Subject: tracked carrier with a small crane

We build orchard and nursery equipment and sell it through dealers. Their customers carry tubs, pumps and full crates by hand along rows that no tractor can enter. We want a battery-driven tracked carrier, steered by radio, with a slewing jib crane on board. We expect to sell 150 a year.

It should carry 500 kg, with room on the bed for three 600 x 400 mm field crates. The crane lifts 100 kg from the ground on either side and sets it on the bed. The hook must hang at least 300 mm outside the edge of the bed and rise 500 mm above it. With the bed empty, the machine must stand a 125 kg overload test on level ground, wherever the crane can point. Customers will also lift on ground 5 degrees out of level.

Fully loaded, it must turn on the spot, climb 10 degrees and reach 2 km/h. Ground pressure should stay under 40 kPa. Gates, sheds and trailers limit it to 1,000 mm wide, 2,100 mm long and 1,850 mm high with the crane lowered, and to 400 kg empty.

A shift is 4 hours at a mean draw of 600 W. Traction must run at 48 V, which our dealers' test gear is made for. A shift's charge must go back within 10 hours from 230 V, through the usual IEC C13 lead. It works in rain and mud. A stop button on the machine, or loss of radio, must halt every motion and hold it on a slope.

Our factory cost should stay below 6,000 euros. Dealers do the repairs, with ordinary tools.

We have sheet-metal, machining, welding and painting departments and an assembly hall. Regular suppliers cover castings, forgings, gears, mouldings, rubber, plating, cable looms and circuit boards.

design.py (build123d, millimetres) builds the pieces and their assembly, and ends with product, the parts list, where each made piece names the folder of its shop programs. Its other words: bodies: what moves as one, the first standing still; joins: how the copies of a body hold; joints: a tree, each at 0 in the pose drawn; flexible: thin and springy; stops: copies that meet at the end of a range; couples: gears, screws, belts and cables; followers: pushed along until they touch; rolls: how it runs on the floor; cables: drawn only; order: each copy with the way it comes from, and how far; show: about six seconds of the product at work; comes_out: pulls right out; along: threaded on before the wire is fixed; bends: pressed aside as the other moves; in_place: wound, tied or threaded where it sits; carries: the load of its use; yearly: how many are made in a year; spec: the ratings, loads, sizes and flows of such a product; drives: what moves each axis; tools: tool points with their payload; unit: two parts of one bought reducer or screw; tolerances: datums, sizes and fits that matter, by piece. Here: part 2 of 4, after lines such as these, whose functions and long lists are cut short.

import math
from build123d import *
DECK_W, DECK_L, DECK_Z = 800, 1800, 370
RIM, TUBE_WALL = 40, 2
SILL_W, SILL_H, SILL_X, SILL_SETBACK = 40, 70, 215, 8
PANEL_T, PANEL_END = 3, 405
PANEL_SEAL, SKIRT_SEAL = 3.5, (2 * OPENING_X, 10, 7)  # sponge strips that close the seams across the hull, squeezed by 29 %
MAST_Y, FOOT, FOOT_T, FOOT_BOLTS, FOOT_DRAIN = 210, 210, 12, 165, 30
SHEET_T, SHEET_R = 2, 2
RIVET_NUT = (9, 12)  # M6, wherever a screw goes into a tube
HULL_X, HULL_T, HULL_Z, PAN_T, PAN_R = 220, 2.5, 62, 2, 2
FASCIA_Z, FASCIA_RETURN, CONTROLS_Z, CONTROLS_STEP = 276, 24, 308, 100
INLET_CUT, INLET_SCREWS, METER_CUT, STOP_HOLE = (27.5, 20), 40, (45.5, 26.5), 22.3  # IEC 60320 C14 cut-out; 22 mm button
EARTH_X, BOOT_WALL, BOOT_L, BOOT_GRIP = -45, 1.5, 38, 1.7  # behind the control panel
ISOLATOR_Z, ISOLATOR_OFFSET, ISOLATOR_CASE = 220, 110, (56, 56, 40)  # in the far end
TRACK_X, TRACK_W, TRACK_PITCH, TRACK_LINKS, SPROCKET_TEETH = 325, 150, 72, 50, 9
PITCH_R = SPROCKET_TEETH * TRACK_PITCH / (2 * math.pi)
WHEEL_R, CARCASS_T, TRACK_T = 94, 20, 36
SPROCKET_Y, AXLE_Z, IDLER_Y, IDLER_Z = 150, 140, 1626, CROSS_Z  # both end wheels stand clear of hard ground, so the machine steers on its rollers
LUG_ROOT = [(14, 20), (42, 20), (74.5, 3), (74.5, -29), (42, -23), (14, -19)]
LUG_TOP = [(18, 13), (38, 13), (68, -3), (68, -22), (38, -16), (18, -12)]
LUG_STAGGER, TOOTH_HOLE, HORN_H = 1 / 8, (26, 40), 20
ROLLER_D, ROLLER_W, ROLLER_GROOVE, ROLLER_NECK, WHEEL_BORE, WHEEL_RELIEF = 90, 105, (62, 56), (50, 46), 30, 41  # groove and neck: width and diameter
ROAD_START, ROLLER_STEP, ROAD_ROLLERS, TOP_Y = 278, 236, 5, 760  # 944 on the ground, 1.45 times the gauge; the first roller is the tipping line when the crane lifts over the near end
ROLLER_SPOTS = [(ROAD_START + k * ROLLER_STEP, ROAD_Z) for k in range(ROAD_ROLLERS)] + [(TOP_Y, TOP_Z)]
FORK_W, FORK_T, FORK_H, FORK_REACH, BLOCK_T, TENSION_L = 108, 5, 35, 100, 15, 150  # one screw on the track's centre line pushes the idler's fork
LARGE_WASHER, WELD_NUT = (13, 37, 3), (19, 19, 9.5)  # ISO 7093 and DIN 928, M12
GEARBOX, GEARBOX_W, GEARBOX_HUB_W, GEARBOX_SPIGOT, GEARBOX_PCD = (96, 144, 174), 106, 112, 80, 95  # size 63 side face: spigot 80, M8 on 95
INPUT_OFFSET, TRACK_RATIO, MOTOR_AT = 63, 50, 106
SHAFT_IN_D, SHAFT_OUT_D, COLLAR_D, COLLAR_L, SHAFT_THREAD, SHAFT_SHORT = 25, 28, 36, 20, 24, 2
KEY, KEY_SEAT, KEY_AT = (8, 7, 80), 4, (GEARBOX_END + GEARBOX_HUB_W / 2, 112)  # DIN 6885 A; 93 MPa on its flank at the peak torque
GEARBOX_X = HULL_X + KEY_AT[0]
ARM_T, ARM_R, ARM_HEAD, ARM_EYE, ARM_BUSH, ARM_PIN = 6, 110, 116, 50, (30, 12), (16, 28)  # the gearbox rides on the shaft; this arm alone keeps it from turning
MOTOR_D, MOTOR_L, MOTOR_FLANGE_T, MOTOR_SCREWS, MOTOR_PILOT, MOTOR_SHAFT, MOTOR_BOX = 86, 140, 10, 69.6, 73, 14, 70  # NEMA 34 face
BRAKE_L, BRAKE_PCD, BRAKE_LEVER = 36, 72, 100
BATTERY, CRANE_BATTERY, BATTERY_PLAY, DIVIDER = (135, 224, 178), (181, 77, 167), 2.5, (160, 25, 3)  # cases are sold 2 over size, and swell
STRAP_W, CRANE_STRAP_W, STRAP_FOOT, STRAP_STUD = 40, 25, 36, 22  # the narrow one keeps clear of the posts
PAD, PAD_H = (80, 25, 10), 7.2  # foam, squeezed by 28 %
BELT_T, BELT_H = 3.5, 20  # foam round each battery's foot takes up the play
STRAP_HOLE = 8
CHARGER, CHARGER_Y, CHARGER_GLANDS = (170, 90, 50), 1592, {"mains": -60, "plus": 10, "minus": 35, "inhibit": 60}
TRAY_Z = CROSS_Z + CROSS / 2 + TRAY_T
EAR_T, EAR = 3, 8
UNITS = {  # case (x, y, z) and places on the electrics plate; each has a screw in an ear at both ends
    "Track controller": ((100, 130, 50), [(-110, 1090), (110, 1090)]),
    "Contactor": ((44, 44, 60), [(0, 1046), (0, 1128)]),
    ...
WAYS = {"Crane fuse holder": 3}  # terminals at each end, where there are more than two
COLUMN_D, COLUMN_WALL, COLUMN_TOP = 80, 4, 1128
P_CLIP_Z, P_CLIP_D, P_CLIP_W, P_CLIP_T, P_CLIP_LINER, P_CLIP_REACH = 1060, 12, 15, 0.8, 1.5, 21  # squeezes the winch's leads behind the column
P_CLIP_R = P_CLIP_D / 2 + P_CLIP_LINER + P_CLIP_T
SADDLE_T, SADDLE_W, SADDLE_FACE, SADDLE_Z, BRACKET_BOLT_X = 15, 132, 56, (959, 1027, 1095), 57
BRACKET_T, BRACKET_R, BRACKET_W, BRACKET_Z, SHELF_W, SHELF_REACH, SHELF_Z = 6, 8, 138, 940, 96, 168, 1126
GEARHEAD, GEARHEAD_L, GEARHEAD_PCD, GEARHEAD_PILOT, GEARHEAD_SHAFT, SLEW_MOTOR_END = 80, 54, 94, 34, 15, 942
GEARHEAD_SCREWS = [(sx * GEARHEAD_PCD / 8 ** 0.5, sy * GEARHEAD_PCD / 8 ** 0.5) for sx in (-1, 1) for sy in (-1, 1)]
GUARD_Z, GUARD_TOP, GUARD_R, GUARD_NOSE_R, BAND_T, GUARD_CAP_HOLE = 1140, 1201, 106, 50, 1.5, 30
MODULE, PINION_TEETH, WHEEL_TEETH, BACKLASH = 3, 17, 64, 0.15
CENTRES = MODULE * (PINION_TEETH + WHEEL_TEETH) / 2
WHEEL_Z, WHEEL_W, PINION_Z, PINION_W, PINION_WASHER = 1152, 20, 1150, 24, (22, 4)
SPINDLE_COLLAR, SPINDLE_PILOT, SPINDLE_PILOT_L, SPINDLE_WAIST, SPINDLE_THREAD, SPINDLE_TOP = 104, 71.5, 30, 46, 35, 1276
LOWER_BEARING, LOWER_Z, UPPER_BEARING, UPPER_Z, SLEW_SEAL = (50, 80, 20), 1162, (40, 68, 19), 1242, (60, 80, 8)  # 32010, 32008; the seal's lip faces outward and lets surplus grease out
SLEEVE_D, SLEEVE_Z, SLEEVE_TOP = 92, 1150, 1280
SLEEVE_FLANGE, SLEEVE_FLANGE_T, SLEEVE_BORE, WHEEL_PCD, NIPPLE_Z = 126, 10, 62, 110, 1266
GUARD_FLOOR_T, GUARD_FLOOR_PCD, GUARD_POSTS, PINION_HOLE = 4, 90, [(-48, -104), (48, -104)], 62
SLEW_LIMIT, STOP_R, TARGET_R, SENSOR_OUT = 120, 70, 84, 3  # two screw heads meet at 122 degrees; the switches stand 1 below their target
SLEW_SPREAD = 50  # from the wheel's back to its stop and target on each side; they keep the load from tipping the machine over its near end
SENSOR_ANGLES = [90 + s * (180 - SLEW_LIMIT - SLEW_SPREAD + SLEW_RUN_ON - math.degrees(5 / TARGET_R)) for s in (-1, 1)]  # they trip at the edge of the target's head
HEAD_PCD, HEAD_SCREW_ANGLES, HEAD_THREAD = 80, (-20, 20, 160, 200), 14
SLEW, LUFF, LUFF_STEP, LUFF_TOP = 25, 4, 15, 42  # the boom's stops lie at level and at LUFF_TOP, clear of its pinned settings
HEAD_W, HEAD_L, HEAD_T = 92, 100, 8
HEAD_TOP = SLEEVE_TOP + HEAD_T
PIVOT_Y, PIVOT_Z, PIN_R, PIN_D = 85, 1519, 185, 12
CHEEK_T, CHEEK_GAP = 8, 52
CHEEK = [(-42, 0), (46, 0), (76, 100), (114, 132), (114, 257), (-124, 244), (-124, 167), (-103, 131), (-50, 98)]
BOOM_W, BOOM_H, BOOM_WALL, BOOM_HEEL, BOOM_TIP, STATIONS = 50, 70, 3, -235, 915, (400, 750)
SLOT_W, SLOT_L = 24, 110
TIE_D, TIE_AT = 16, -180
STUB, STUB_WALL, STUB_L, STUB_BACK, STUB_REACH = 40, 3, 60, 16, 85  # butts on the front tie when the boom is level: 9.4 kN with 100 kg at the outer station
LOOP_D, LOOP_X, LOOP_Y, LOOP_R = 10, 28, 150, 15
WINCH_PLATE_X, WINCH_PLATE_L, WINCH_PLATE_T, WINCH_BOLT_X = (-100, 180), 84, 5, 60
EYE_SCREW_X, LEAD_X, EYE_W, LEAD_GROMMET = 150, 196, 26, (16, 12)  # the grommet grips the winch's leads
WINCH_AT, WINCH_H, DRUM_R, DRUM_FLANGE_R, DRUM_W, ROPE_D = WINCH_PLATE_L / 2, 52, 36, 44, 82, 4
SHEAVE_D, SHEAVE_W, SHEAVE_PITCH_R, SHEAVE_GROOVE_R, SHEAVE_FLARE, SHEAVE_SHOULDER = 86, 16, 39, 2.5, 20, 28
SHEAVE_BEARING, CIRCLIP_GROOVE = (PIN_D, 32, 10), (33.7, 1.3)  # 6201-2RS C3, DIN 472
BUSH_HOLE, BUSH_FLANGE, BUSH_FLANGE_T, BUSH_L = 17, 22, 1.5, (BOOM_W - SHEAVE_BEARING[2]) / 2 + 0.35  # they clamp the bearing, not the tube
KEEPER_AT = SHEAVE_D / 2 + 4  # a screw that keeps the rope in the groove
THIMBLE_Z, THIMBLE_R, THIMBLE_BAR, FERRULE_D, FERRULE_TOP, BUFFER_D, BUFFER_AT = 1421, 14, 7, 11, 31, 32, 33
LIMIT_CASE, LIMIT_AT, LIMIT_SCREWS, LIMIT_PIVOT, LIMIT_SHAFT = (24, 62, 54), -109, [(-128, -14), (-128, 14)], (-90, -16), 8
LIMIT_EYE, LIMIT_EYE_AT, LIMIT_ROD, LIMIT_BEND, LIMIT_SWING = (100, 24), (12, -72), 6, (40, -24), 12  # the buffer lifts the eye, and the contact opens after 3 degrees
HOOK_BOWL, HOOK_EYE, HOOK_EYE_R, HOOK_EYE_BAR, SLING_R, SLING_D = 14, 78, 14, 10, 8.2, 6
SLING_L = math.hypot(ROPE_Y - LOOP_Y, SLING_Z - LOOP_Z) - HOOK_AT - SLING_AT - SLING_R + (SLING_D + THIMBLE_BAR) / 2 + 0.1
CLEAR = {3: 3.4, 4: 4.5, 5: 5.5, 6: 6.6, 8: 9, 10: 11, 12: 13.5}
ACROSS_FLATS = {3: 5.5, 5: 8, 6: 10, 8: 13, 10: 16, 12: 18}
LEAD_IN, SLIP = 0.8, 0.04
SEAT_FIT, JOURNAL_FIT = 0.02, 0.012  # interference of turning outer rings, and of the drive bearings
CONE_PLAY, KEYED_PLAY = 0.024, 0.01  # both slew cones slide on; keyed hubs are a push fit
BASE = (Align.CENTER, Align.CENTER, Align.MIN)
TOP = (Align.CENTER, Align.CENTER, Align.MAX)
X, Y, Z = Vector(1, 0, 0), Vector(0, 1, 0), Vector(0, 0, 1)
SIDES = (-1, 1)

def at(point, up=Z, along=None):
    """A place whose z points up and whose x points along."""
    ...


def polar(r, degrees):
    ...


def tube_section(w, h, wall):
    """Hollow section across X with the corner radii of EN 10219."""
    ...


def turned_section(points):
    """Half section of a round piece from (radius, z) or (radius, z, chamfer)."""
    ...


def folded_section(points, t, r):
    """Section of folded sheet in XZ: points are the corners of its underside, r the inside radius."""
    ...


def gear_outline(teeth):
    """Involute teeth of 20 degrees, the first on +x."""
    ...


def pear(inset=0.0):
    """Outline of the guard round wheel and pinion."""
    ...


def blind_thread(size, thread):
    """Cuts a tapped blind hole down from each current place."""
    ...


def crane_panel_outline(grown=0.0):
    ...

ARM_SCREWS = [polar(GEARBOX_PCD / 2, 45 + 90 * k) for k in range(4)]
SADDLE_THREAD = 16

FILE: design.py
def make_saddle():
    """Its origin is the column's axis."""
    with BuildPart() as saddle:
        with BuildSketch():
            Polygon((-SADDLE_W / 2, -SADDLE_FACE), (SADDLE_W / 2, -SADDLE_FACE), (SADDLE_W / 2, -28), (48, -10), (-48, -10), (-SADDLE_W / 2, -28), align=None)
            Circle(COLUMN_D / 2 + 0.1, mode=Mode.SUBTRACT)
        extrude(amount=SADDLE_T)
        with Locations(*[at((s * BRACKET_BOLT_X, -SADDLE_FACE, SADDLE_T / 2), -Y) for s in SIDES]):
            blind_thread(8, SADDLE_THREAD)
    return saddle.part


SPINDLE_RELIEF = UPPER_Z + UPPER_BEARING[2] - 2 - GUARD_Z


def make_spindle():
    """Its origin is the top of the collar."""
    under, lower, upper, top = COLUMN_TOP - GUARD_Z, LOWER_Z - GUARD_Z, UPPER_Z - GUARD_Z, SPINDLE_TOP - GUARD_Z
    land, journal, neck, thread = SLEW_SEAL[0] / 2, (LOWER_BEARING[0] - CONE_PLAY) / 2, (UPPER_BEARING[0] - CONE_PLAY) / 2, SPINDLE_THREAD / 2
    with BuildPart() as spindle:
        revolve(turned_section([(0, under - SPINDLE_PILOT_L), (SPINDLE_PILOT / 2, under - SPINDLE_PILOT_L, 2), (SPINDLE_PILOT / 2, under), (SPINDLE_COLLAR / 2, under, LEAD_IN), (SPINDLE_COLLAR / 2, 0, LEAD_IN),
                                (land, 0), (land, lower, 1.5), (journal, lower), (journal, lower + LOWER_BEARING[2] + 2), (SPINDLE_WAIST / 2, lower + LOWER_BEARING[2] + 8),
                                (SPINDLE_WAIST / 2, upper - 14), (neck, upper - 5), (neck, SPINDLE_RELIEF, LEAD_IN), (thread - 1.2, SPINDLE_RELIEF), (thread - 1.2, SPINDLE_RELIEF + 3),
                                (thread, SPINDLE_RELIEF + 3), (thread, top, 1.2), (0, top)]), Axis.Z)
        with PolarLocations(GUARD_FLOOR_PCD / 2, 4, 45):
            Cylinder(6 / 2, -under, align=TOP, mode=Mode.SUBTRACT)
    return spindle.part


def make_sleeve():
    """Its origin is the lower end; +x points to the back of the head."""
    r, top, seat = SLEEVE_D / 2, SLEEVE_TOP - SLEEVE_Z, WHEEL_Z + WHEEL_W - SLEEVE_Z
    lower, upper = LOWER_Z + LOWER_BEARING[2] - SLEEVE_Z, UPPER_Z - SLEEVE_Z
    lower_cup, upper_cup = (LOWER_BEARING[1] - SEAT_FIT) / 2, (UPPER_BEARING[1] - SEAT_FIT) / 2
    with BuildPart() as sleeve:
        revolve(turned_section([(lower_cup, 0, LEAD_IN), (r - SLIP / 2, 0, LEAD_IN), (r - SLIP / 2, seat), (SLEEVE_FLANGE / 2, seat, LEAD_IN), (SLEEVE_FLANGE / 2, seat + SLEEVE_FLANGE_T, LEAD_IN),
                                (r, seat + SLEEVE_FLANGE_T), (r, top, 0.5), (upper_cup, top, 0.5), (upper_cup, upper), (SLEEVE_BORE / 2, upper),
                                (SLEEVE_BORE / 2, lower + 14), (lower_cup - 4, lower + 4), (lower_cup - 4, lower), (lower_cup, lower)]), Axis.Z)
        with PolarLocations(WHEEL_PCD / 2, 6, 30):
            Hole(CLEAR[8] / 2)
        with Locations(*[(*polar(HEAD_PCD / 2, a), top) for a in HEAD_SCREW_ANGLES]):
            blind_thread(8, HEAD_THREAD)
        with Locations(at((r, 0, NIPPLE_Z - SLEEVE_Z), X)):
            Hole(6 / 2, r / 2)
    return sleeve.part


def make_slew_wheel():
    with BuildPart() as wheel:
        extrude(gear_outline(WHEEL_TEETH), amount=WHEEL_W, dir=Z)
        Hole(SLEEVE_D / 2)
        chamfer([e for e in wheel.edges().filter_by(GeomType.CIRCLE) if e.is_closed], LEAD_IN)
        with PolarLocations(WHEEL_PCD / 2, 6, 30):
            Hole(8 / 2)
        with Locations(*[polar(r, s * SLEW_SPREAD) for r in (STOP_R, TARGET_R) for s in SIDES]):
            Hole(6 / 2)
    return wheel.part


PINION_KEY, PINION_KEYWAY = 5, GEARHEAD_SHAFT / 2 + 2.3


def make_slew_pinion():
    with BuildPart() as pinion:
        extrude(gear_outline(PINION_TEETH), amount=PINION_W, dir=Z)
        Hole(GEARHEAD_SHAFT / 2)
        chamfer([e for e in pinion.edges().filter_by(GeomType.CIRCLE) if e.is_closed], 0.5)
        Box(PINION_KEYWAY, PINION_KEY, PINION_W, align=(Align.MIN, Align.CENTER, Align.MIN), mode=Mode.SUBTRACT)
    return pinion.part


def make_pinion_washer():
    return make_ring(CLEAR[5], *PINION_WASHER)


BRACKET_SECTION = [(0, SHELF_REACH - SADDLE_FACE), (0, 0), (SHELF_Z + BRACKET_T - BRACKET_Z, 0)]


def make_motor_bracket():
    """Its back lies on z = 0 and x runs down from the top of the shelf."""
    axis, bend = CENTRES - SADDLE_FACE, BRACKET_T + BRACKET_R
    with BuildPart() as bracket:
        extrude(folded_section(BRACKET_SECTION, BRACKET_T, BRACKET_R), amount=BRACKET_W / 2, both=True)
        with Locations(*[(SHELF_Z + BRACKET_T - z, s * BRACKET_BOLT_X) for z in SADDLE_Z for s in SIDES]):
            Hole(CLEAR[8] / 2)
        with BuildSketch(Plane.YZ):
            for s in SIDES:
                Polygon(*[(s * BRACKET_W / 2, bend + 22), (s * BRACKET_W / 2, BRACKET_SECTION[0][1]), (s * SHELF_W / 2, BRACKET_SECTION[0][1])][::s], align=None)
            with Locations((0, axis)):
                SlotCenterToCenter(2, GEARHEAD_PILOT + 1, rotation=90)  # slots set the backlash, with a spanner from the side
                with Locations(*GEARHEAD_SCREWS):
                    SlotCenterToCenter(2, CLEAR[6], rotation=90)
        extrude(amount=BRACKET_T, mode=Mode.SUBTRACT)
    return bracket.part


GUARD_FLOOR_SCREWS = [polar(GUARD_FLOOR_PCD / 2, 45 + 90 * k) for k in range(4)]
SENSOR_SPOTS = [polar(TARGET_R, a) for a in SENSOR_ANGLES]


def make_guard_floor():
    with BuildPart() as floor:
        extrude(pear(BAND_T + 1.2), amount=GUARD_FLOOR_T)
        for spots, d in (([(0, 0)], SLEW_SEAL[0] + 2), ([(0, -CENTRES)], PINION_HOLE), (GUARD_FLOOR_SCREWS, CLEAR[6]), ([*GUARD_POSTS, (0, STOP_R)], 6), (SENSOR_SPOTS, 8)):
            with Locations(*spots):
                Hole(d / 2)
    return floor.part


BAND_H, BAND_SEAM = GUARD_TOP - GUARD_Z - SHEET_T, 0.6


def make_guard_band():
    with BuildPart() as band:
        extrude(pear(), amount=BAND_H)
        extrude(pear(BAND_T), amount=BAND_H, mode=Mode.SUBTRACT)
        with Locations((0, GUARD_R)):
            Box(BAND_SEAM, 4 * BAND_T, BAND_H, align=BASE, mode=Mode.SUBTRACT)
    return band.part


def make_guard_lid():
    with BuildPart() as lid:
        extrude(pear(), amount=SHEET_T)
        for spots, d in (([(0, 0)], SLEEVE_D + 3), ([(0, -CENTRES)], GUARD_CAP_HOLE), (GUARD_POSTS, CLEAR[6])):
            with Locations(*spots):
                Hole(d / 2)
    return lid.part


# Head and boom

HEAD_SCREWS = [polar(HEAD_PCD / 2, a - 90) for a in HEAD_SCREW_ANGLES]
PIVOT = (PIVOT_Y, PIVOT_Z - HEAD_TOP)


def from_pivot(along, up, angle):
    """A point of the boom at that angle, in the cheek's plane."""
    return tuple(p + a + u for p, a, u in zip(PIVOT, polar(along, angle), polar(up, angle + 90)))


PIN_HOLES = [from_pivot(-PIN_R, 0, LUFF + k * LUFF_STEP) for k in range(3)]
TIES = [from_pivot(-STUB_BACK - TIE_D / 2, -STUB_REACH, 0), from_pivot(TIE_AT, -(BOOM_H + TIE_D) / 2, LUFF_TOP)]


def make_head_flange():
    with BuildPart() as flange:
        with BuildSketch():
            RectangleRounded(HEAD_W, HEAD_L, 4)
            with Locations(*HEAD_SCREWS):
                Circle(CLEAR[8] / 2, mode=Mode.SUBTRACT)
        extrude(amount=HEAD_T)
    return flange.part


def make_cheek():
    with BuildPart() as cheek:
        with BuildSketch() as outline:
            Polygon(*CHEEK, align=None)
            fillet([v for v in outline.vertices() if 0 < v.Y < PIVOT[1] - 30], 40)
            fillet([v for v in outline.vertices() if v.Y > PIVOT[1]], 8)
        extrude(amount=CHEEK_T)
        with Locations(PIVOT, *PIN_HOLES):
            Hole(PIN_HOLE / 2)
    return cheek.part


PIN_HOLE = PIN_D + 0.3


def make_cheek_tie():
    with BuildPart() as tie:
        Cylinder(TIE_D / 2, CHEEK_GAP)
    return tie.part


LOOP_LEG = LOOP_Y - HEAD_L / 2


def make_stowing_loop():
    with BuildPart() as loop:
        with BuildLine() as path:
            FilletPolyline((-LOOP_X, 0), (-LOOP_X, LOOP_LEG), (LOOP_X, LOOP_LEG), (LOOP_X, 0), radius=LOOP_R)
        with BuildSketch(Plane((-LOOP_X, 0, 0), z_dir=Y)):
            Circle(LOOP_D / 2)
        sweep(path=path.line)
    return loop.part


BOOM_HOLES = [((-PIN_R, 0), PIN_HOLE), (STATIONS, BUSH_HOLE), ([x + KEEPER_AT for x in STATIONS], CLEAR[6])]
LIMIT_NUTS = [(x + along, up) for x in STATIONS for along, up in LIMIT_SCREWS]


def make_boom():
    """It runs along x from its pivot."""
    with BuildPart() as boom:
        extrude(tube_section(BOOM_W, BOOM_H, BOOM_WALL).moved(Pos(BOOM_HEEL, 0, 0)), amount=BOOM_TIP - BOOM_HEEL)
        for places, d in BOOM_HOLES:
            with Locations(*[at((x, 0, 0), Y) for x in places]):
                Hole(d / 2)
        with Locations(*[at((x, -BOOM_W / 2, z), -Y) for x, z in LIMIT_NUTS]):
            Hole(RIVET_NUT[0] / 2, 2 * BOOM_WALL)
        with BuildSketch():
            with Locations(*[(x, 0) for x in STATIONS]):
                SlotOverall(SLOT_L, SLOT_W)
        extrude(amount=BOOM_H, both=True, mode=Mode.SUBTRACT)
    return boom.part


def make_boom_stub():
    with BuildPart() as stub:
        extrude(tube_section(STUB, STUB, STUB_WALL), amount=STUB_L, dir=X)
    return stub.part


def make_winch_plate():
    with BuildPart() as plate:
        with BuildSketch():
            with Locations((sum(WINCH_PLATE_X) / 2, 0)):
                RectangleRounded(WINCH_PLATE_X[1] - WINCH_PLATE_X[0], WINCH_PLATE_L, 6)
            with GridLocations(2 * WINCH_BOLT_X, 0, 2, 1):
                Circle(CLEAR[8] / 2, mode=Mode.SUBTRACT)
            with Locations((EYE_SCREW_X, 0)):
                Circle(CLEAR[6] / 2, mode=Mode.SUBTRACT)
        extrude(amount=WINCH_PLATE_T)
    return plate.part


def make_lead_eye():
    reach = LEAD_X - EYE_SCREW_X
    with BuildPart() as eye:
        with BuildSketch():
            with Locations((reach / 2, 0)):
                SlotCenterToCenter(reach, EYE_W)
            Circle(CLEAR[6] / 2, mode=Mode.SUBTRACT)
            with Locations((reach, 0)):
                Circle(LEAD_GROMMET[0] / 2, mode=Mode.SUBTRACT)
        extrude(amount=SHEET_T)
    return eye.part


GROOVE_FOOT = polar(SHEAVE_GROOVE_R, 90 + SHEAVE_FLARE)
GROOVE_MOUTH = GROOVE_FOOT[1] + (SHEAVE_D / 2 - SHEAVE_PITCH_R - GROOVE_FOOT[0]) * math.tan(math.radians(SHEAVE_FLARE))


def make_sheave():
    half, seat, bearing, clip = SHEAVE_W / 2, (SHEAVE_BEARING[1] - SEAT_FIT) / 2, SHEAVE_BEARING[2] / 2, CIRCLIP_GROOVE[0] / 2
    foot = SHEAVE_PITCH_R + GROOVE_FOOT[0]
    with BuildPart() as sheave:
        revolve(turned_section([(SHEAVE_SHOULDER / 2, -half), (SHEAVE_D / 2, -half, 1), (SHEAVE_D / 2, half, 1), (seat, half, 0.5), (seat, bearing + CIRCLIP_GROOVE[1]), (clip, bearing + CIRCLIP_GROOVE[1]),
                                (clip, bearing), (seat, bearing), (seat, -bearing), (SHEAVE_SHOULDER / 2, -bearing)]), Axis.Z)
        with BuildSketch(Plane.XZ):
            with BuildLine():
                Polyline((foot, GROOVE_FOOT[1]), (SHEAVE_D / 2, GROOVE_MOUTH), (SHEAVE_D / 2, -GROOVE_MOUTH), (foot, -GROOVE_FOOT[1]))
                ThreePointArc((foot, -GROOVE_FOOT[1]), (SHEAVE_PITCH_R - SHEAVE_GROOVE_R, 0), (foot, GROOVE_FOOT[1]))
            make_face()
        revolve(axis=Axis.Z, mode=Mode.SUBTRACT)
    return sheave.part


def make_sheave_bush():
    bore, r, flange = (PIN_D + 0.1) / 2, (BUSH_HOLE - 0.1) / 2, BUSH_FLANGE / 2
    with BuildPart() as bush:
        revolve(turned_section([(bore, 0, 0.3), (r, 0, 0.5), (r, BUSH_L), (flange, BUSH_L), (flange, BUSH_L + BUSH_FLANGE_T, 0.5), (bore, BUSH_L + BUSH_FLANGE_T, 0.3)]), Axis.Z)
    return bush.part


# Standard parts

def hex_prism(flats, height):
    """A hexagon with chamfered corners that stands on z = 0."""
    with BuildPart() as prism:
        with BuildSketch():
            RegularPolygon(flats / 2, 6, major_radius=False)
        extrude(amount=height)
        revolve(turned_section([(0, 0), (flats / 2, 0), (0.6 * flats, 0.06 * flats), (0.6 * flats, height - 0.06 * flats), (flats / 2, height), (0, height)]), Axis.Z, mode=Mode.INTERSECT)
    return prism.part


def shank(d, length):
    return turned_section([(0, -length), (d / 2, -length, min(0.6, d / 8)), (d / 2, 0), (0, 0)])


def make_hex_bolt(d, length):
    with BuildPart() as bolt:
        add(hex_prism(ACROSS_FLATS[d], {5: 3.5, 6: 4, 8: 5.3, 10: 6.4, 12: 7.5}[d]))
        revolve(shank(d, length), Axis.Z)
    return bolt.part


def socket_screw(d, length, head, socket):
    with BuildPart() as screw:
        revolve(turned_section([(0, 0), *head, (0, head[-1][1])]), Axis.Z)
        with BuildSketch(Plane.XY.offset(head[-1][1])):
            RegularPolygon(socket / 2, 6, major_radius=False)
        extrude(amount=-0.55 * head[-1][1], mode=Mode.SUBTRACT)
        revolve(shank(d, length), Axis.Z)
    return screw.part


def make_cap_screw(d, length):
    r, socket = {3: (2.75, 2.5), 4: (3.5, 3), 5: (4.25, 4), 6: (5, 5), 8: (6.5, 6), 10: (8, 8)}[d]
    return socket_screw(d, length, [(r, 0), (r, d, 0.1 * d)], socket)


def make_button_screw(d, length):
    r, h, socket = {5: (4.75, 2.75, 3), 6: (5.25, 3.3, 4), 8: (7, 4.4, 5)}[d]
    return socket_screw(d, length, [(r, 0), (r, 0.15 * h), (0.9 * r, 0.4 * h), (0.7 * r, 0.75 * h), (0.46 * r, h)], socket)


def make_countersunk_screw():
    with BuildPart() as screw:
        revolve(turned_section([(0, -12), (1.5, -12, 0.3), (1.5, -1.86), (3.36, 0), (0, 0)]), Axis.Z)
        with BuildSketch():
            RegularPolygon(1, 6, major_radius=False)
        extrude(amount=-1.2, mode=Mode.SUBTRACT)
    return screw.part


def make_shoulder_screw():
    with BuildPart() as screw:
        add(socket_screw(PIN_D - SLIP, PIVOT_GRIP, [(9, 0), (9, 9, 0.8)], 6))
        revolve(shank(10, PIVOT_GRIP + 16), Axis.Z)
    return screw.part


PIVOT_GRIP = 70


def make_nut(d, height=None):
    with BuildPart() as nut:
        add(hex_prism(ACROSS_FLATS[d], height or {3: 2.4, 5: 4.7, 12: 10.8}[d]))
        Hole(d / 2)
    return nut.part


def make_lock_nut(d):
    height, tall = {6: (5.2, 7), 10: (8.4, 11.4), 12: (10.8, 14.4)}[d]
    with BuildPart() as nut:
        add(hex_prism(ACROSS_FLATS[d], height))
        with Locations((0, 0, height)):
            Cone(0.47 * ACROSS_FLATS[d], 0.4 * ACROSS_FLATS[d], tall - height, align=BASE)
        Hole(d / 2)
    return nut.part


def make_ring(bore, d, height):
    with BuildPart() as ring:
        Cylinder(d / 2, height, align=BASE)
        Hole(bore / 2)
    return ring.part


def make_weld_nut():
    with BuildPart() as nut:
        Box(*WELD_NUT, align=BASE)
        Hole(12 / 2)
    return nut.part


def make_tension_screw():
    with BuildPart() as rod:
        revolve(shank(12, TENSION_L), Axis.Z)
    return rod.part


TAG_T, TAG_L = 0.8, 17


def make_earth_stud():
    with BuildPart() as stud:
        revolve(turned_section([(0, 0), (3.25, 0), (3.25, TAG_T), (2.5, TAG_T), (2.5, 12, 0.5), (0, 12)]), Axis.Z)
    return stud.part


def make_earth_tag():
    with BuildPart() as tag:
        with BuildSketch():
            Circle(5)
            Rectangle(TAG_L, 4, align=(Align.MIN, Align.CENTER))
        extrude(amount=TAG_T)
        Hole(5.3 / 2)
        with Locations(at((TAG_L, 0, 2.5), X)):
            Cylinder(2.4, 8, align=TOP)
    return tag.part

def make_arm_bush():
    """Pushed into the torque arm's eye; z = 0 is its middle."""
    bore, r, half = ARM_PIN[0] / 2 - 0.1, ARM_BUSH[0] / 2, ARM_BUSH[1] / 2
    with BuildPart() as bush:
        revolve(turned_section([(bore, -half, 1), (r - 0.5, -half), (r + 0.8, -ARM_T / 2), (r, -ARM_T / 2), (r, ARM_T / 2), (r + 3, ARM_T / 2), (r + 3, half), (bore, half, 1)]), Axis.Z)
    return bush.part


def make_panel_seal():
    with BuildPart() as seal:
        extrude(crane_panel_outline(PANEL_SEAL), amount=PANEL_T)
        extrude(crane_panel_outline(), amount=PANEL_T, mode=Mode.SUBTRACT)
    return seal.part


def make_skirt_seal():
    with BuildPart() as seal:
        Box(*SKIRT_SEAL, align=(Align.CENTER, Align.MIN, Align.MIN))
    return seal.part


def make_stud():
    with BuildPart() as stud:
        revolve(turned_section([(0, 0), (3, 0), (3, 16, 0.6), (0, 16)]), Axis.Z)
    return stud.part


def make_pad():
    with BuildPart() as pad:
        Box(*PAD, align=TOP)
    return pad.part


def make_cable_tie(bore):
    with BuildPart() as tie:
        with BuildSketch():
            Circle(bore / 2 + 1.2)
            Circle(bore / 2, mode=Mode.SUBTRACT)
        extrude(amount=2.4, both=True)
        with Locations((0, bore / 2 + 3.4)):
            Box(6, 5.5, 8)
    return tie.part


def make_lead_clip():
    """A P-clip drawn shut, with both tails as one; its origin is the screw's hole"""
    with BuildPart() as clip:
        with BuildSketch():
            Rectangle(P_CLIP_W, P_CLIP_REACH, align=(Align.CENTER, Align.MAX))
            Circle(P_CLIP_W / 2)
            Circle(CLEAR[6] / 2, mode=Mode.SUBTRACT)
        extrude(amount=2 * P_CLIP_T)
        with Locations(P_CLIP_EYE):
            Cylinder(P_CLIP_R, P_CLIP_W)
            Cylinder(P_CLIP_R - P_CLIP_T, P_CLIP_W, mode=Mode.SUBTRACT)
    return clip.part


P_CLIP_EYE = at((0, -P_CLIP_REACH, P_CLIP_R), X)


def make_lead_clip_liner():
    with BuildPart() as liner:
        Cylinder(P_CLIP_R - P_CLIP_T, P_CLIP_W + 2 * P_CLIP_LINER)
        Hole(P_CLIP_D / 2)
    return liner.part


def make_standoff(d, length, stud):
    with BuildPart() as post:
        add(hex_prism(ACROSS_FLATS[d], length))
        revolve(shank(d, stud), Axis.Z)
        with Locations((0, 0, length)):
            Hole(d / 2, 2.2 * d)
    return post.part


def make_key():
    with BuildPart() as key:
        with BuildSketch():
            SlotOverall(KEY[2], KEY[0])
        extrude(amount=KEY[1])
    return key.part


def parting(size):
    return size[0] + 0.32 * (size[1] - size[0])


def make_inner_ring(size):
    return make_ring(size[0], parting(size), size[2])


def make_outer_ring(size):
    with BuildPart() as ring:
        revolve(turned_section([(parting(size) / 2, 0), (size[1] / 2, 0, 0.3), (size[1] / 2, size[2], 0.3), (parting(size) / 2, size[2])]), Axis.Z)
    return ring.part


def raceway(size, z):
    return size[1] / 2 - 5.5 + 0.25 * z


def make_taper_cup(size):
    """Its back lies on z = 0."""
    width = size[2] - 4.5
    with BuildPart() as cup:
        revolve(turned_section([(raceway(size, 0), 0), (size[1] / 2, 0, 0.8), (size[1] / 2, width), (raceway(size, width), width)]), Axis.Z)
    return cup.part


def make_taper_cone(size):
    """Inner ring with its rollers as one band; its back lies on z = width."""
    bore, width = size[0] / 2, size[2]
    with BuildPart() as cone:
        revolve(turned_section([(bore, 0), (bore + 3.5, 0), (bore + 3.5, 2), (raceway(size, 2) - 0.02, 2), (raceway(size, width - 4) - 0.02, width - 4), (bore + 7, width - 3), (bore + 7, width), (bore, width, 0.8)]), Axis.Z)
    return cone.part


def make_shaft_seal(size):
    """Its air side lies on z = 0."""
    bore, r, width = size[0] / 2, size[1] / 2, size[2]
    with BuildPart() as seal:
        revolve(turned_section([(bore + 1, 0), (r, 0), (r, width, 0.5), (r - 2, width), (r - 2, 2), (bore + 3.5, 2), (bore + 3.5, width - 1), (bore + 1, width - 1), (bore, width - 2), (bore, width - 2.6), (bore + 1.5, 2)]), Axis.Z)
    return seal.part


def make_circlip(bore, d, t):
    with BuildPart() as clip:
        add(make_ring(bore, d, t))
        Box(d, d / 7, 3 * t, align=(Align.MIN, Align.CENTER, Align.CENTER), mode=Mode.SUBTRACT)
    return clip.part


def make_bearing_nut():
    with BuildPart() as nut:
        revolve(turned_section([(SPINDLE_THREAD / 2, 0), (26, 0, 2), (26, 11, 1), (SPINDLE_THREAD / 2, 11)]), Axis.Z)
        with PolarLocations(26, 4):
            Box(4, 5, 30, mode=Mode.SUBTRACT)
    return nut.part


def make_grease_nipple():
    with BuildPart() as nipple:
        add(hex_prism(7, 3))
        revolve(turned_section([(0, -5.5), (3, -5.5), (3, 0), (2.2, 3), (2.2, 6), (3.25, 7.5), (3.25, 8.5), (2, 10.5), (0, 10.5)]), Axis.Z)
    return nipple.part


def make_grommet(hole, bore):
    r = hole / 2
    with BuildPart() as grommet:
        revolve(turned_section([(bore / 2, -5), (r - 0.5, -5), (r + 0.8, -TUBE_WALL), (r, -TUBE_WALL), (r, 0), (r + 2.5, 0), (r + 2.5, 2, 1), (bore / 2, 2)]), Axis.Z)
    return grommet.part


def make_guard_cap():
    r = GUARD_CAP_HOLE / 2
    with BuildPart() as cap:
        with BuildSketch(Plane.XZ):
            with BuildLine():
                Polyline((0, 20), (0, 18), (8, 16), (r - 2, 6), (r - 2, -6), (r - 0.5, -6), (r + 0.8, -SHEET_T), (r, -SHEET_T), (r, 0), (r + 3, 0), (r + 3, 4))
                ThreePointArc((r + 3, 4), (12, 16), (0, 20))
            make_face()
        revolve(axis=Axis.Z)
    return cap.part


def make_boom_pin():
    with BuildPart() as pin:
        revolve(turned_section([(0, -78), ((PIN_D - SLIP) / 2, -78, 2), ((PIN_D - SLIP) / 2, 0), (8, 0), (8, 3), (5, 4), (5, 7), (8, 8), (8, 10, 1), (0, 10)]), Axis.Z)
    return pin.part


# Bought units

TRACK_WHEELS = [(SPROCKET_Y, AXLE_Z, WHEEL_R), (IDLER_Y, IDLER_Z, WHEEL_R), (*ROLLER_SPOTS[ROAD_ROLLERS - 1], ROLLER_D / 2), (*ROLLER_SPOTS[0], ROLLER_D / 2), (SPROCKET_Y, AXLE_Z, WHEEL_R)]


def track_line(depth):
    """The track's lie round its wheels, that far outside its running face, from the near end over the top."""
    runs = [math.degrees(math.atan2(z1 - z0, y1 - y0) + math.acos((r0 - r1) / math.hypot(y1 - y0, z1 - z0))) for (y0, z0, r0), (y1, z1, r1) in zip(TRACK_WHEELS, TRACK_WHEELS[1:])]
    facing = [180, *[(a + 180) % 360 - 180 for a in runs], -180]
    arcs = [Edge.make_three_point_arc(*[Vector(0, y, z) + Vector(0, *polar(r + depth, a)) for a in (first, (first + last) / 2, last)]) for (y, z, r), first, last in zip(TRACK_WHEELS, facing, facing[1:])]
    return [edge for arc, following in zip(arcs, arcs[1:]) for edge in (arc, Edge.make_line(arc @ 1, following @ 0))] + arcs[-1:]


def on_track(cords, links):
    """The place so many links along the track's cords, with z outward."""
    s = links % TRACK_LINKS / TRACK_LINKS * sum(edge.length for edge in cords)
    for edge in cords:
        if s <= edge.length:
            return at(edge @ (s / edge.length), X.cross(edge % (s / edge.length)))
        s -= edge.length


def tapered_block(root, top, z0, z1):
    return Solid.make_loft([Wire.make_polygon([(x, y, z) for x, y in outline]) for outline, z in ((root, z0), (top, z1))], ruled=True)


def make_track():
    """Its origin lies on the floor, under the deck's near edge."""
    inside, horn = WHEEL_R - PITCH_R, lambda x0, x1, half: [(x0, half), (x1, half), (x1, -half), (x0, -half)]
    lug = tapered_block(LUG_ROOT, LUG_TOP, 6, inside + TRACK_T)
    guide = tapered_block(horn(13.5, 28.5, 16), horn(15, 22, 5), inside + 2, inside - HORN_H)
    cords, cores = track_line(-inside), [k + 0.5 for k in range(TRACK_LINKS)]
    with BuildPart() as track:
        extrude(Face(Wire(track_line(CARCASS_T)), [Wire(track_line(0))]), amount=TRACK_W / 2, both=True)
        with Locations(*[on_track(cords, k) for k in range(TRACK_LINKS)]):
            Box(*TOOTH_HOLE, 40, mode=Mode.SUBTRACT)
        for side, tread, tooth in ((1, lug, guide), (-1, lug.mirror(Plane.YZ), guide.mirror(Plane.YZ))):
            add([on_track(cords, k + side * LUG_STAGGER) * tread for k in cores] + [on_track(cords, k) * tooth for k in cores])
        Box(2 * TRACK_W, 2 * DECK_L, TRACK_T, align=(Align.CENTER, Align.MIN, Align.MAX), mode=Mode.SUBTRACT)  # the floor flattens the lugs at both ends
    return track.part


GEARBOX_THREAD, INPUT_JOURNAL, INPUT_L, OUTPUT_HUB, OUTPUT_WHEEL = 14, 24, MOTOR_AT + 55, 45, 106
GEARBOX_HOLES = [(s * GEARBOX_W / 2, y, z) for s in SIDES for y, z in ARM_SCREWS]
MOTOR_HOLES = [(sx * MOTOR_SCREWS / 2, sy * MOTOR_SCREWS / 2) for sx in SIDES for sy in SIDES]
BRAKE_HOLES = [polar(BRAKE_PCD / 2, 120 * k) for k in range(3)]


def make_gearbox_housing():
    """Output along x, input along y. The input side differs from maker to maker"""
    with BuildPart() as box:
        with Locations((0, 0, (GEARBOX[2] - GEARBOX[1]) / 2)):
            Box(*GEARBOX)
        fillet(box.edges().filter_by(Axis.X), 14)
        Cylinder(ARM_HEAD / 2, GEARBOX_W, rotation=(0, 90, 0))
        Cylinder(GEARBOX_SPIGOT / 2, GEARBOX_HUB_W - 1, rotation=(0, 90, 0))
        with Locations(at((0, MOTOR_AT, INPUT_OFFSET), Y)):
            Cylinder(34, 40, align=TOP)
            Box(MOTOR_D, MOTOR_D, 12, align=TOP)
            Hole(MOTOR_PILOT / 2, 4)
            Hole(INPUT_JOURNAL / 2 + 0.03, INPUT_L + 0.1)
            with Locations(*MOTOR_HOLES):
                Hole(6 / 2, 12)
        Cylinder(OUTPUT_WHEEL / 2 + 3, 30.2, rotation=(0, 90, 0), mode=Mode.SUBTRACT)
        Cylinder(OUTPUT_HUB / 2 + 0.03, GEARBOX_HUB_W, rotation=(0, 90, 0), mode=Mode.SUBTRACT)
        with Locations(*[at(p, X * math.copysign(1, p[0])) for p in GEARBOX_HOLES]):
            Hole(8 / 2, GEARBOX_THREAD)
    return box.part


def make_gearbox_output():
    with BuildPart() as wheel:
        Cylinder(OUTPUT_WHEEL / 2, 30)
        Cylinder(OUTPUT_HUB / 2, GEARBOX_HUB_W)
        Hole(SHAFT_IN_D / 2)
        Box(SHAFT_IN_D / 2 + 3.3, KEY[0], GEARBOX_HUB_W, align=(Align.MIN, Align.CENTER, Align.CENTER), mode=Mode.SUBTRACT)
    return wheel.part


def make_gearbox_input():
    """Its origin is on the motor's face, with z toward the motor."""
    r = INPUT_JOURNAL / 2
    with BuildPart() as shaft:
        revolve(turned_section([(0, -INPUT_L), (r, -INPUT_L), (r, -MOTOR_AT - 33), (9.5, -MOTOR_AT - 33), (9.5, 33 - MOTOR_AT), (r, 33 - MOTOR_AT), (r, -3.4), (MOTOR_SHAFT / 2, -3.4), (MOTOR_SHAFT / 2, -33), (0, -33)]), Axis.Z)
        Box(MOTOR_SHAFT / 2 + 2.3, 5, 33, align=(Align.MIN, Align.CENTER, Align.MAX), mode=Mode.SUBTRACT)
    return shaft.part


def make_motor_stator():
    with BuildPart() as stator:
        with BuildSketch():
            RectangleRounded(MOTOR_D, MOTOR_D, 6)
        extrude(amount=MOTOR_FLANGE_T)
        Cylinder(MOTOR_D / 2, MOTOR_L, align=BASE)
        Cylinder(MOTOR_PILOT / 2 - 0.02, 2, align=TOP)
        with Locations((MOTOR_D / 2, 0, MOTOR_BOX)):
            Box(24, 30, 36)
        with Locations((0, 0, MOTOR_L / 2)):
            Cylinder(26, MOTOR_L - 31.8, mode=Mode.SUBTRACT)
        Hole(15.06 / 2)
        with Locations(*MOTOR_HOLES):
            Hole(CLEAR[6] / 2)
        with Locations(*[(x, y, MOTOR_L) for x, y in BRAKE_HOLES]):
            Hole(4 / 2, 12)
    return stator.part


def make_motor_rotor():
    """Sold with a key at each end."""
    r, tail = MOTOR_SHAFT / 2 - 0.01, MOTOR_L + 20
    with BuildPart() as rotor:
        revolve(turned_section([(0, -30), (r, -30, 0.5), (r, -3), (7.5, -3), (7.5, 16), (25.3, 16), (25.3, MOTOR_L - 16), (7.5, MOTOR_L - 16), (7.5, MOTOR_L), (r, MOTOR_L), (r, tail, 0.5), (0, tail)]), Axis.Z)
        with Locations((r, 0, -17), (r, 0, MOTOR_L + 10)):
            Box(4, 4.98, 16)
    return rotor.part


def make_brake_body():
    """Its release lever stands between two screws, and is drawn at rest"""
    with BuildPart() as body:
        revolve(turned_section([(31, 0), (MOTOR_D / 2, 0), (MOTOR_D / 2, BRAKE_L, 1), (12.05, BRAKE_L), (12.05, 6.1), (31, 6.1)]), Axis.Z)
        with Locations(Rot(0, 0, 60) * at((BRAKE_LEVER, 0, BRAKE_L / 2), X)):
            Cylinder(4, BRAKE_LEVER - BRAKE_PCD / 2 - 5, align=TOP)
            Sphere(9)
        with Locations(*BRAKE_HOLES):
            Hole(CLEAR[4] / 2)
    return body.part


def make_brake_disc():
    with BuildPart() as disc:
        Cylinder(30, 6, align=BASE)
        Cylinder(12, 18, align=BASE)
        Hole(MOTOR_SHAFT / 2)
        Box(MOTOR_SHAFT / 2 + 2.3, 5, 18, align=(Align.MIN, Align.CENTER, Align.MIN), mode=Mode.SUBTRACT)
    return disc.part


POST_H, POST_IN = 8, 17


def make_battery(size):
    """Both posts stand on the long axis, or at the back of a battery that lies across."""
    with BuildPart() as battery:
        Box(*size, align=BASE)
        fillet(battery.edges().filter_by(Axis.Z), 5)
        fillet(battery.edges().group_by(Axis.Z)[-1], 3)
        chamfer(battery.edges().group_by(Axis.Z)[0], 4)
        with Locations(*[(x, y, size[2]) for x, y in battery_posts(size)]):
            Cylinder(6, POST_H, align=BASE)
    return battery.part


def make_battery_belt(size):
    with BuildPart() as belt:
        with BuildSketch(Plane.XY.offset(DIVIDER[1] - BELT_H)):
            RectangleRounded(size[0] + 2 * BELT_T, size[1] + 2 * BELT_T, 5 + BELT_T)
            RectangleRounded(*size[:2], 5, mode=Mode.SUBTRACT)
        extrude(amount=BELT_H)
    return belt.part


def battery_posts(size):
    return [(0, s * (size[1] / 2 - POST_IN)) if size[1] > size[0] else (s * (size[0] / 2 - POST_IN), size[1] / 2 - 9) for s in SIDES]


def make_unit(name, fins=0):
    """A cased electric unit with two ears, and terminals at both ends."""
    (w, length, h), ways = UNITS[name][0], WAYS.get(name, 2)
    with BuildPart() as unit:
        Box(w, length, h, align=BASE)
        fillet(unit.edges().filter_by(Axis.Z), min(w, length) / 10)
        Box(min(w, 40), length + 4 * EAR, EAR_T, align=BASE)
        with Locations((0, 0, h)):
            with GridLocations(w / ways, length - 16, ways, 2):
                Cylinder(3, POST_H, align=BASE)
            if fins:
                with GridLocations(w / (fins + 1), 0, fins, 1):
                    Box(w / (2 * fins + 2), length - 36, 12, align=TOP, mode=Mode.SUBTRACT)
        with GridLocations(0, length + 2 * EAR, 1, 2):
            Hole(CLEAR[5] / 2)
    return unit.part


def make_charger():
    w, length, h = CHARGER
    with BuildPart() as charger:
        Box(*CHARGER, align=BASE)
        fillet(charger.edges().filter_by(Axis.Z), 6)
        Box(w + 2 * STRAP_FOOT, STRAP_W, SHEET_T, align=BASE)
        with Locations((0, 0, h)):
            with Locations(*[(x, 0) for x in CHARGER_GLANDS.values()]):
                Cylinder(7, POST_H, align=BASE)
            with Locations(*[(0, s * y) for s in SIDES for y in (16, 26, 36)]):
                Box(w, 5, 12, align=TOP, mode=Mode.SUBTRACT)
        with GridLocations(w + 2 * STRAP_STUD, 0, 2, 1):
            Hole(STRAP_HOLE / 2)
    return charger.part


def make_aerial():
    with BuildPart() as aerial:
        revolve(turned_section([(0, -11), (3, -11), (3, 0), (6, 0), (6, 12), (4.5, 16), (4, 45, 2), (0, 45)]), Axis.Z)
    return aerial.part


def make_isolator_body():
    """Its case lies behind z = 0."""
    w, length, h = ISOLATOR_CASE
    with BuildPart() as body:
        Box(w, length, h, align=TOP)
        fillet(body.edges().filter_by(Axis.Z), 6)
        Cylinder(11, 12, align=BASE)
        with Locations((0, 0, 12)):
            Hole(5.05, 20)
        with Locations((0, 0, -h)):
            with GridLocations(w / 2, length / 2, 2, 2):
                Cylinder(3, POST_H, align=TOP)
    return body.part


def make_isolator_key():
    with BuildPart() as key:
        with BuildSketch(Plane.XY.offset(12)):
            SlotOverall(44, 12)
        extrude(amount=16, taper=4)
        with Locations((0, 0, 12)):
            Cylinder(5, 20, align=TOP)
    return key.part


def make_stop_body():
    with BuildPart() as body:
        revolve(turned_section([(0, -22), (11, -22), (11, 0), (14.75, 0), (14.75, 11, 1), (8.05, 11), (8.05, -5), (0, -5)]), Axis.Z)
    return body.part


def make_stop_head():
    with BuildPart() as head:
        revolve(turned_section([(0, 0), (8, 0), (8, 16), (13, 20), (20, 26), (20, 36), (0, 39)]), Axis.Z)
        fillet([e for e in head.edges().filter_by(GeomType.CIRCLE) if e.radius > 19], 3)
    return head.part


def make_stop_contacts():
    with BuildPart() as contacts:
        with Locations((0, 0, -14)):
            Box(38, 28, 33, align=TOP)
            Hole(11, 8)
    return contacts.part


def make_inlet():
    with BuildPart() as inlet:
        with BuildSketch() as flange:
            Polygon((-25, -4), (-15, -12), (15, -12), (25, -4), (25, 4), (15, 12), (-15, 12), (-25, 4), align=None)
            fillet(flange.vertices(), 3)
        extrude(amount=3)
        with BuildSketch():
            RectangleRounded(INLET_CUT[0] - 0.5, INLET_CUT[1] - 0.5, 2)
        extrude(amount=-16)
        with BuildSketch(Plane.XY.offset(3)):
            Polygon((-12, -8), (12, -8), (12, 3), (7, 8), (-7, 8), (-12, 3), align=None)
        extrude(amount=-17, mode=Mode.SUBTRACT)
        with Locations((-7, -2, -12), (7, -2, -12), (0, 2, -12)):
            Box(2, 4, 24)
        with Locations(*[(s * INLET_SCREWS / 2, 0, 3) for s in SIDES]):
            CounterSinkHole(CLEAR[3] / 2, 3.36, counter_sink_angle=90)
    return inlet.part


def make_inlet_boot():
    """Stretched over the inlet's back and its tags; its mouth lies on z = 0."""
    w, h = (size - BOOT_GRIP for size in INLET_CUT)
    with BuildPart() as boot:
        with BuildSketch():
            RectangleRounded(w + 2 * BOOT_WALL, h + 2 * BOOT_WALL, 2 + BOOT_WALL)
        extrude(amount=-BOOT_L)
        with BuildSketch():
            RectangleRounded(w, h, 2)
        extrude(amount=BOOT_WALL - BOOT_L, mode=Mode.SUBTRACT)
        Hole(13 / 2)
    return boot.part


METER_WINDOW, METER_LEDGE = (36, 18, 1), (40, 22, 1)


def make_meter():
    w = METER_CUT[0] / 2 - 0.2
    with BuildPart() as meter:
        Box(48, 29, 3, align=BASE)
        Box(2 * w, METER_CUT[1] - 0.4, 20, align=TOP)
        with BuildSketch(Plane.XZ):
            for s in SIDES:
                Polygon(*[(s * w, -SHEET_T), (s * w, -10), (s * (w + 0.8), -SHEET_T)][::s], align=None)
        extrude(amount=4, both=True)
        with Locations((0, 0, 3)):
            Box(*METER_WINDOW, align=TOP, mode=Mode.SUBTRACT)
        with Locations((0, 0, 3 - METER_WINDOW[2])):
            Box(*METER_LEDGE, align=TOP, mode=Mode.SUBTRACT)
    return meter.part


def make_meter_window():
    with BuildPart() as window:
        with Locations((0, 0, 3)):
            Box(*METER_WINDOW, align=TOP)
        with Locations((0, 0, 3 - METER_WINDOW[2])):
            Box(*METER_LEDGE, align=TOP)
    return window.part


ARMATURE_SHAFT, SLEW_RATIO, WINCH_RATIO = 10, 200, 103
SLEW_BRAKE, SLEW_BRAKE_AT = (56, 4), -64  # the brake's disc, at the drive end of the can
SLEW_ARMATURE, WINCH_ARMATURE = (-31.5, -86, -146, -174, -180), (76.5, 102, 168, 190, 200)  # pinion, both ends of the core, commutator, tail


def armature_section(stations, play=0.0):
    """A brushed motor's armature, or with play the room for it."""
    pinion, front, back, commutator, tail = stations
    r, end = ARMATURE_SHAFT / 2 + play / 10, math.copysign(play / 3, tail - pinion)
    return turned_section([(0, pinion), (r, pinion), (r, front - end), (24 + play, front - end), (24 + play, back + end), (12 + play, back + end), (12 + play, commutator + end), (r, commutator + end), (r, tail + end), (0, tail + end)])


def make_armature(stations):
    with BuildPart() as armature:
        revolve(armature_section(stations), Axis.Z)
    return armature.part


BRUSH_Z, SLEW_SHAFT_L = 962 - SHELF_Z, PINION_Z + PINION_W - SHELF_Z - 1


def make_slew_gearhead():
    """Its face lies on z = 0."""
    with BuildPart() as head:
        with BuildSketch():
            RectangleRounded(GEARHEAD, GEARHEAD, 3)
        extrude(amount=-GEARHEAD_L)
        with Locations((0, 0, 8 - GEARHEAD_L)):  # the joint with the motor's flange
            Box(GEARHEAD + 2, GEARHEAD + 2, 1, mode=Mode.SUBTRACT)
            Box(GEARHEAD - 3, GEARHEAD - 3, 1)
        Cylinder(GEARHEAD_PILOT / 2, 3, align=BASE)
        with Locations((0, 0, 3)):
            Hole(9.03, 35)
        Hole(ARMATURE_SHAFT / 2 + 0.03)
        with Locations((0, 0, -20)):
            Cylinder(28, 12.2, mode=Mode.SUBTRACT)
        with Locations(*GEARHEAD_SCREWS):
            Hole(6 / 2, 16)
        with Locations(*[(x, y, -GEARHEAD_L) for x, y in GEARHEAD_SCREWS]):  # heads of the screws that hold the motor
            Cylinder(4.5, 4, align=TOP)
    return head.part


def make_slew_motor():
    with BuildPart() as motor:
        revolve(turned_section([(0, SLEW_MOTOR_END - SHELF_Z), (GEARHEAD / 2, SLEW_MOTOR_END - SHELF_Z, 2), (GEARHEAD / 2, BRUSH_Z + 12), (GEARHEAD / 2 - 0.6, BRUSH_Z + 12.5),
                                (GEARHEAD / 2, BRUSH_Z + 13), (GEARHEAD / 2, -GEARHEAD_L), (0, -GEARHEAD_L)]), Axis.Z)
        revolve(armature_section(SLEW_ARMATURE, 0.4), Axis.Z, mode=Mode.SUBTRACT)
        with Locations((0, 0, SLEW_BRAKE_AT + SLEW_BRAKE[1] / 2)):
            Cylinder(SLEW_BRAKE[0] / 2 + 0.4, SLEW_BRAKE[1] + 0.2, mode=Mode.SUBTRACT)
        with Locations(*[at((0, s * GEARHEAD / 2, BRUSH_Z), Y * s) for s in SIDES]):
            Hole(9, 6)
    return motor.part


def make_brush_cap():
    with BuildPart() as cap:
        revolve(turned_section([(0, -6), (9, -6), (9, 2, 0.8), (0, 2)]), Axis.Z)
        with Locations((0, 0, 2)):
            Box(14, 1.5, 3, mode=Mode.SUBTRACT)
    return cap.part


def make_slew_output():
    """The gearhead's last wheel and its keyed shaft."""
    r, shoulder = GEARHEAD_SHAFT / 2 - 0.01, PINION_Z - SHELF_Z
    with BuildPart() as shaft:
        revolve(turned_section([(0, -31), (9, -31), (9, -26), (27, -26), (27, -14), (9, -14), (9, shoulder), (r, shoulder), (r, SLEW_SHAFT_L, 0.5), (0, SLEW_SHAFT_L)]), Axis.Z)
        with Locations((r, 0, shoulder + PINION_W / 2)):
            Box(4, PINION_KEY - 0.02, 18)
        with Locations((0, 0, SLEW_SHAFT_L)):
            Hole(5 / 2, 14)
    return shaft.part


def make_proximity_switch():
    with BuildPart() as switch:
        revolve(turned_section([(0, -35), (4, -35, 0.8), (4, 0, 0.5), (0, 0)]), Axis.Z)
    return switch.part


def make_limit_switch():
    """Its origin is the sheave's centre, with y along the boom."""
    face = BOOM_W / 2 + LIMIT_CASE[0]
    with BuildPart() as switch:
        with Locations((face - LIMIT_CASE[0] / 2, LIMIT_AT, 0)):
            Box(*LIMIT_CASE)
            with Locations(at((0, -LIMIT_CASE[1] / 2, 0), -Y)):
                Cylinder(7, POST_H, align=BASE)
        fillet(switch.edges().filter_by(Axis.X).filter_by(GeomType.LINE), 4)
        with Locations(*[at((face, y, z), X) for y, z in LIMIT_SCREWS]):
            Hole(CLEAR[6] / 2)
        with Locations(at((face, *LIMIT_PIVOT), X)):
            Hole(LIMIT_SHAFT / 2 + 0.03, 18)
    return switch.part


def make_limit_lever():
    """A rod on the switch's shaft, with a long eye round the rope."""
    face, (y, z) = BOOM_W / 2 + LIMIT_CASE[0], LIMIT_EYE_AT
    rod = face + LIMIT_ROD
    with BuildPart() as lever:
        with BuildLine() as path:
            FilletPolyline((rod, *LIMIT_PIVOT), (rod, *LIMIT_BEND), (rod - 2 * LIMIT_ROD, LIMIT_BEND[0], z), (LIMIT_EYE[1] / 2 - 4, LIMIT_BEND[0], z), radius=10)
        with BuildSketch(Plane(path.line @ 0, z_dir=path.line % 0)):
            Circle(LIMIT_ROD / 2)
        sweep(path=path.line)
        with Locations(at((face, *LIMIT_PIVOT), X)):
            Cylinder(8, 2 * LIMIT_ROD, align=BASE)
            Cylinder(LIMIT_SHAFT / 2, 17, align=TOP)
        with BuildSketch(Plane((0, y, z), x_dir=Y)):
            SlotOverall(*LIMIT_EYE)
            SlotOverall(LIMIT_EYE[0] - 14, LIMIT_EYE[1] - 14, mode=Mode.SUBTRACT)
        extrude(amount=2, both=True)
    return lever.part


DRUM_AXLE, GEAR_CASE_X, GEAR_CASE_R, END_SUPPORT_X, WINCH_MOTOR_END, WINCH_MOTOR_R = 30, (42, 80), 48, (-72, -42), 208, 36


def make_winch_frame():
    """Base, end support, gear case and pressure plate; the origin is the drum's centre, its axis x."""
    with BuildPart() as frame:
        with Locations(((END_SUPPORT_X[0] + GEAR_CASE_X[1]) / 2, 0, -WINCH_H)):
            Box(GEAR_CASE_X[1] - END_SUPPORT_X[0], WINCH_PLATE_L - 4, 5, align=BASE)
        for (x0, x1), r in ((GEAR_CASE_X, GEAR_CASE_R), (END_SUPPORT_X, 26)):
            with BuildSketch(Plane.YZ.offset(x0)):
                Circle(r)
                Polygon((-36, 2 - WINCH_H), (36, 2 - WINCH_H), (r - 1, 0), (1 - r, 0), align=None)
            extrude(amount=x1 - x0)
        with Locations(at((GEAR_CASE_X[1], 0, 0), X)):
            Cone(GEAR_CASE_R - 1, WINCH_MOTOR_R + 3, GEAR_CASE_NOSE, align=BASE)
        with Locations(at((END_SUPPORT_X[0], 0, 4), -X)):
            Cone(19, 15, 16, align=BASE)
        with BuildSketch(Plane.YZ):
            Circle(DRUM_R + 3.5)
            Circle(DRUM_R + 2, mode=Mode.SUBTRACT)
            with Locations((-18, 2)):
                Rectangle(DRUM_R, 2 * DRUM_R, align=(Align.MAX, Align.MAX), mode=Mode.INTERSECT)
            with Locations((-20, 4 - WINCH_H)):
                Rectangle(2.5, 15, align=(Align.CENTER, Align.MIN))
        extrude(amount=DRUM_W / 2 - 6, both=True)
        with Locations(at((0, -21, 10 - WINCH_H), -Y)):  # the pressure plate's screw
            Cylinder(4, 4, align=BASE)
        Cylinder(DRUM_AXLE / 2 + 0.04, DRUM_W + 42, rotation=(0, 90, 0), mode=Mode.SUBTRACT)
        with Locations((GEAR_CASE_X[0] + 24, 0, 0)):
            Cylinder(30, 20.2, rotation=(0, 90, 0), mode=Mode.SUBTRACT)
            Cylinder(ARMATURE_SHAFT / 2 + 0.04, 40, rotation=(0, 90, 0), mode=Mode.SUBTRACT)
        with Locations(*[at((s * WINCH_BOLT_X, 0, -WINCH_H), -Z) for s in SIDES]):
            Hole(8 / 2, 18)
        with Locations((CLUTCH_X, 0, 26)):
            Hole(4, 8)
    return frame.part


CLUTCH_X, GEAR_CASE_NOSE = -59, 4


def make_winch_motor():
    r, end, tie_head = WINCH_MOTOR_R, WINCH_MOTOR_END, hex_prism(ACROSS_FLATS[6], 4)
    with BuildPart() as motor:
        revolve(turned_section([(0, GEAR_CASE_X[1] + GEAR_CASE_NOSE), (r + 2, GEAR_CASE_X[1] + GEAR_CASE_NOSE), (r + 2, 96), (r, 97), (r, end - 18), (r + 1, end - 18), (r + 1, end - 4, 5), (14, end - 4), (12, end), (0, end)]), Axis.Z)
        revolve(armature_section(WINCH_ARMATURE, 0.4), Axis.Z, mode=Mode.SUBTRACT)
        with Locations(*[(s * (r - 11), 0, end - 4) for s in SIDES]):  # heads of the tie bolts
            add(tie_head)
    return motor.part


def make_winch_drum():
    """With its rope wound on, and the last planet carrier on its axle."""
    half, turns = DRUM_W / 2, 18
    coil = [(DRUM_R + ROPE_D / 2 - 0.5 - 1.2 * (k % 2 == 0), (k / turns - 1) * (half - 4)) for k in range(2 * turns + 1)]
    with BuildPart() as drum:
        revolve(turned_section([(0, -half - 20), (DRUM_AXLE / 2, -half - 20), (DRUM_AXLE / 2, -half), (DRUM_FLANGE_R, -half), (DRUM_FLANGE_R, 4 - half), *coil, (DRUM_FLANGE_R, half - 4), (DRUM_FLANGE_R, half),
                                (DRUM_AXLE / 2, half), (DRUM_AXLE / 2, half + 15), (29, half + 15), (29, half + 35), (0, half + 35)]), Axis.Z)
    return drum.part


def make_clutch_knob():
    with BuildPart() as knob:
        revolve(turned_section([(0, -8), (4, -8), (4, 0), (11, 0), (11, 22, 2), (0, 22)]), Axis.Z)
    return knob.part


def make_rope_thimble():
    """Eye and swaged ferrule at the rope's end."""
    with BuildPart() as thimble:
        Torus(THIMBLE_R, THIMBLE_BAR / 2, rotation=(90, 0, 0))
        with Locations((0, 0, FERRULE_TOP)):
            Cylinder(FERRULE_D / 2, FERRULE_TOP - THIMBLE_R + 1, align=TOP)
    return thimble.part


def make_rope_buffer():
    """A rubber ball pushed over the ferrule; its origin is the thimble's centre."""
    with BuildPart() as buffer:
        with Locations((0, 0, BUFFER_AT)):
            Sphere(BUFFER_D / 2)
        Hole(ROPE_D / 2 + 0.2)
        Cylinder(FERRULE_D / 2 - 0.1, FERRULE_TOP, align=BASE, mode=Mode.SUBTRACT)
    return buffer.part


def make_sling():
    with BuildPart() as sling:
        with BuildLine() as path:
            near, far = CenterArc((0, 0), SLING_R, 90, 180), CenterArc((SLING_L, 0), SLING_R, -90, 180)
            Line(near @ 1, far @ 0)
            Line(far @ 1, near @ 0)
        with BuildSketch(Plane(near @ 0, z_dir=near % 0)):
            Circle(SLING_D / 2)
        sweep(path=path.line)
    return sling.part


def make_hook():
    """Its origin is the middle of the bowl, with the eye on +x."""
    bar = 7
    r = HOOK_BOWL + bar
    with BuildPart() as hook:
        with BuildLine() as path:
            bowl = CenterArc((0, 0), r, 110, 190)
            neck = Line(bowl @ 1, bowl @ 1 + (bowl % 1) * 22)
            TangentArc(neck @ 1, (HOOK_EYE - HOOK_EYE_R - 2, 0), tangent=neck % 1)
        with BuildSketch(Plane(bowl @ 0, z_dir=bowl % 0)):
            Circle(bar)
        sweep(path=path.line)
        with Locations(at(bowl @ 0, -(bowl % 0))):
            Cone(bar, 3, 7, align=BASE)
        with Locations((HOOK_EYE, 0)):
            Torus(HOOK_EYE_R, HOOK_EYE_BAR / 2, rotation=(90, 0, 0))
    return hook.part


LATCH_ROOT, LATCH_TIP, LATCH = (52, 3), (-5, 16), (0.6, 10)


def make_hook_latch():
    """A spring tongue from the shank to the inside of the point."""
    run = Vector(LATCH_TIP) - Vector(LATCH_ROOT)
    hook = make_hook()
    with BuildPart() as latch:
        with Locations(at(LATCH_ROOT, Z, run)):
            Box(run.length, *LATCH, align=(Align.MIN, Align.CENTER, Align.CENTER))
        add(hook, mode=Mode.SUBTRACT)
    return latch.part


# Places

def copies(piece, places):
    return [place * piece for place in places]


def upright(x, y=0.0, z=0.0):
    """For plates that stand along the machine: their x is its y, their y its z."""
    return at((x, y, z), X, Y)


def lengthwise(x, y, z):
    return at((x, y, z), Z, Y)


def on_drive(side, z, turn=0):
    return at((side * (HULL_X + z), SPROCKET_Y, AXLE_Z), X * side, -Y) * Rot(0, 0, turn)


def on_motor(side, z=0.0):
    return at((side * GEARBOX_X, SPROCKET_Y + MOTOR_AT + z, AXLE_Z + INPUT_OFFSET), Y, X * -side)


def on_fascia(x, z=0.0, along=X):
    return at((x, SILL_SETBACK - z, CONTROLS_Z), -Y, along)


def on_mast(z, x=0.0, y=0.0, turn=0.0):
    return Location((x, MAST_Y + y, z), (0, 0, turn))


def both_ends(place, half):
    """Two places that face outward, half to each side."""
    return [place * Rot(180, 0, 0) * Pos(0, 0, half), place * Pos(0, 0, half)]


def units(name):
    return [Pos(x, y, TRAY_Z) for x, y in UNITS[name][1]]


ROLLERS = [upright(s * TRACK_X, y, z) for s in SIDES for y, z in ROLLER_SPOTS]
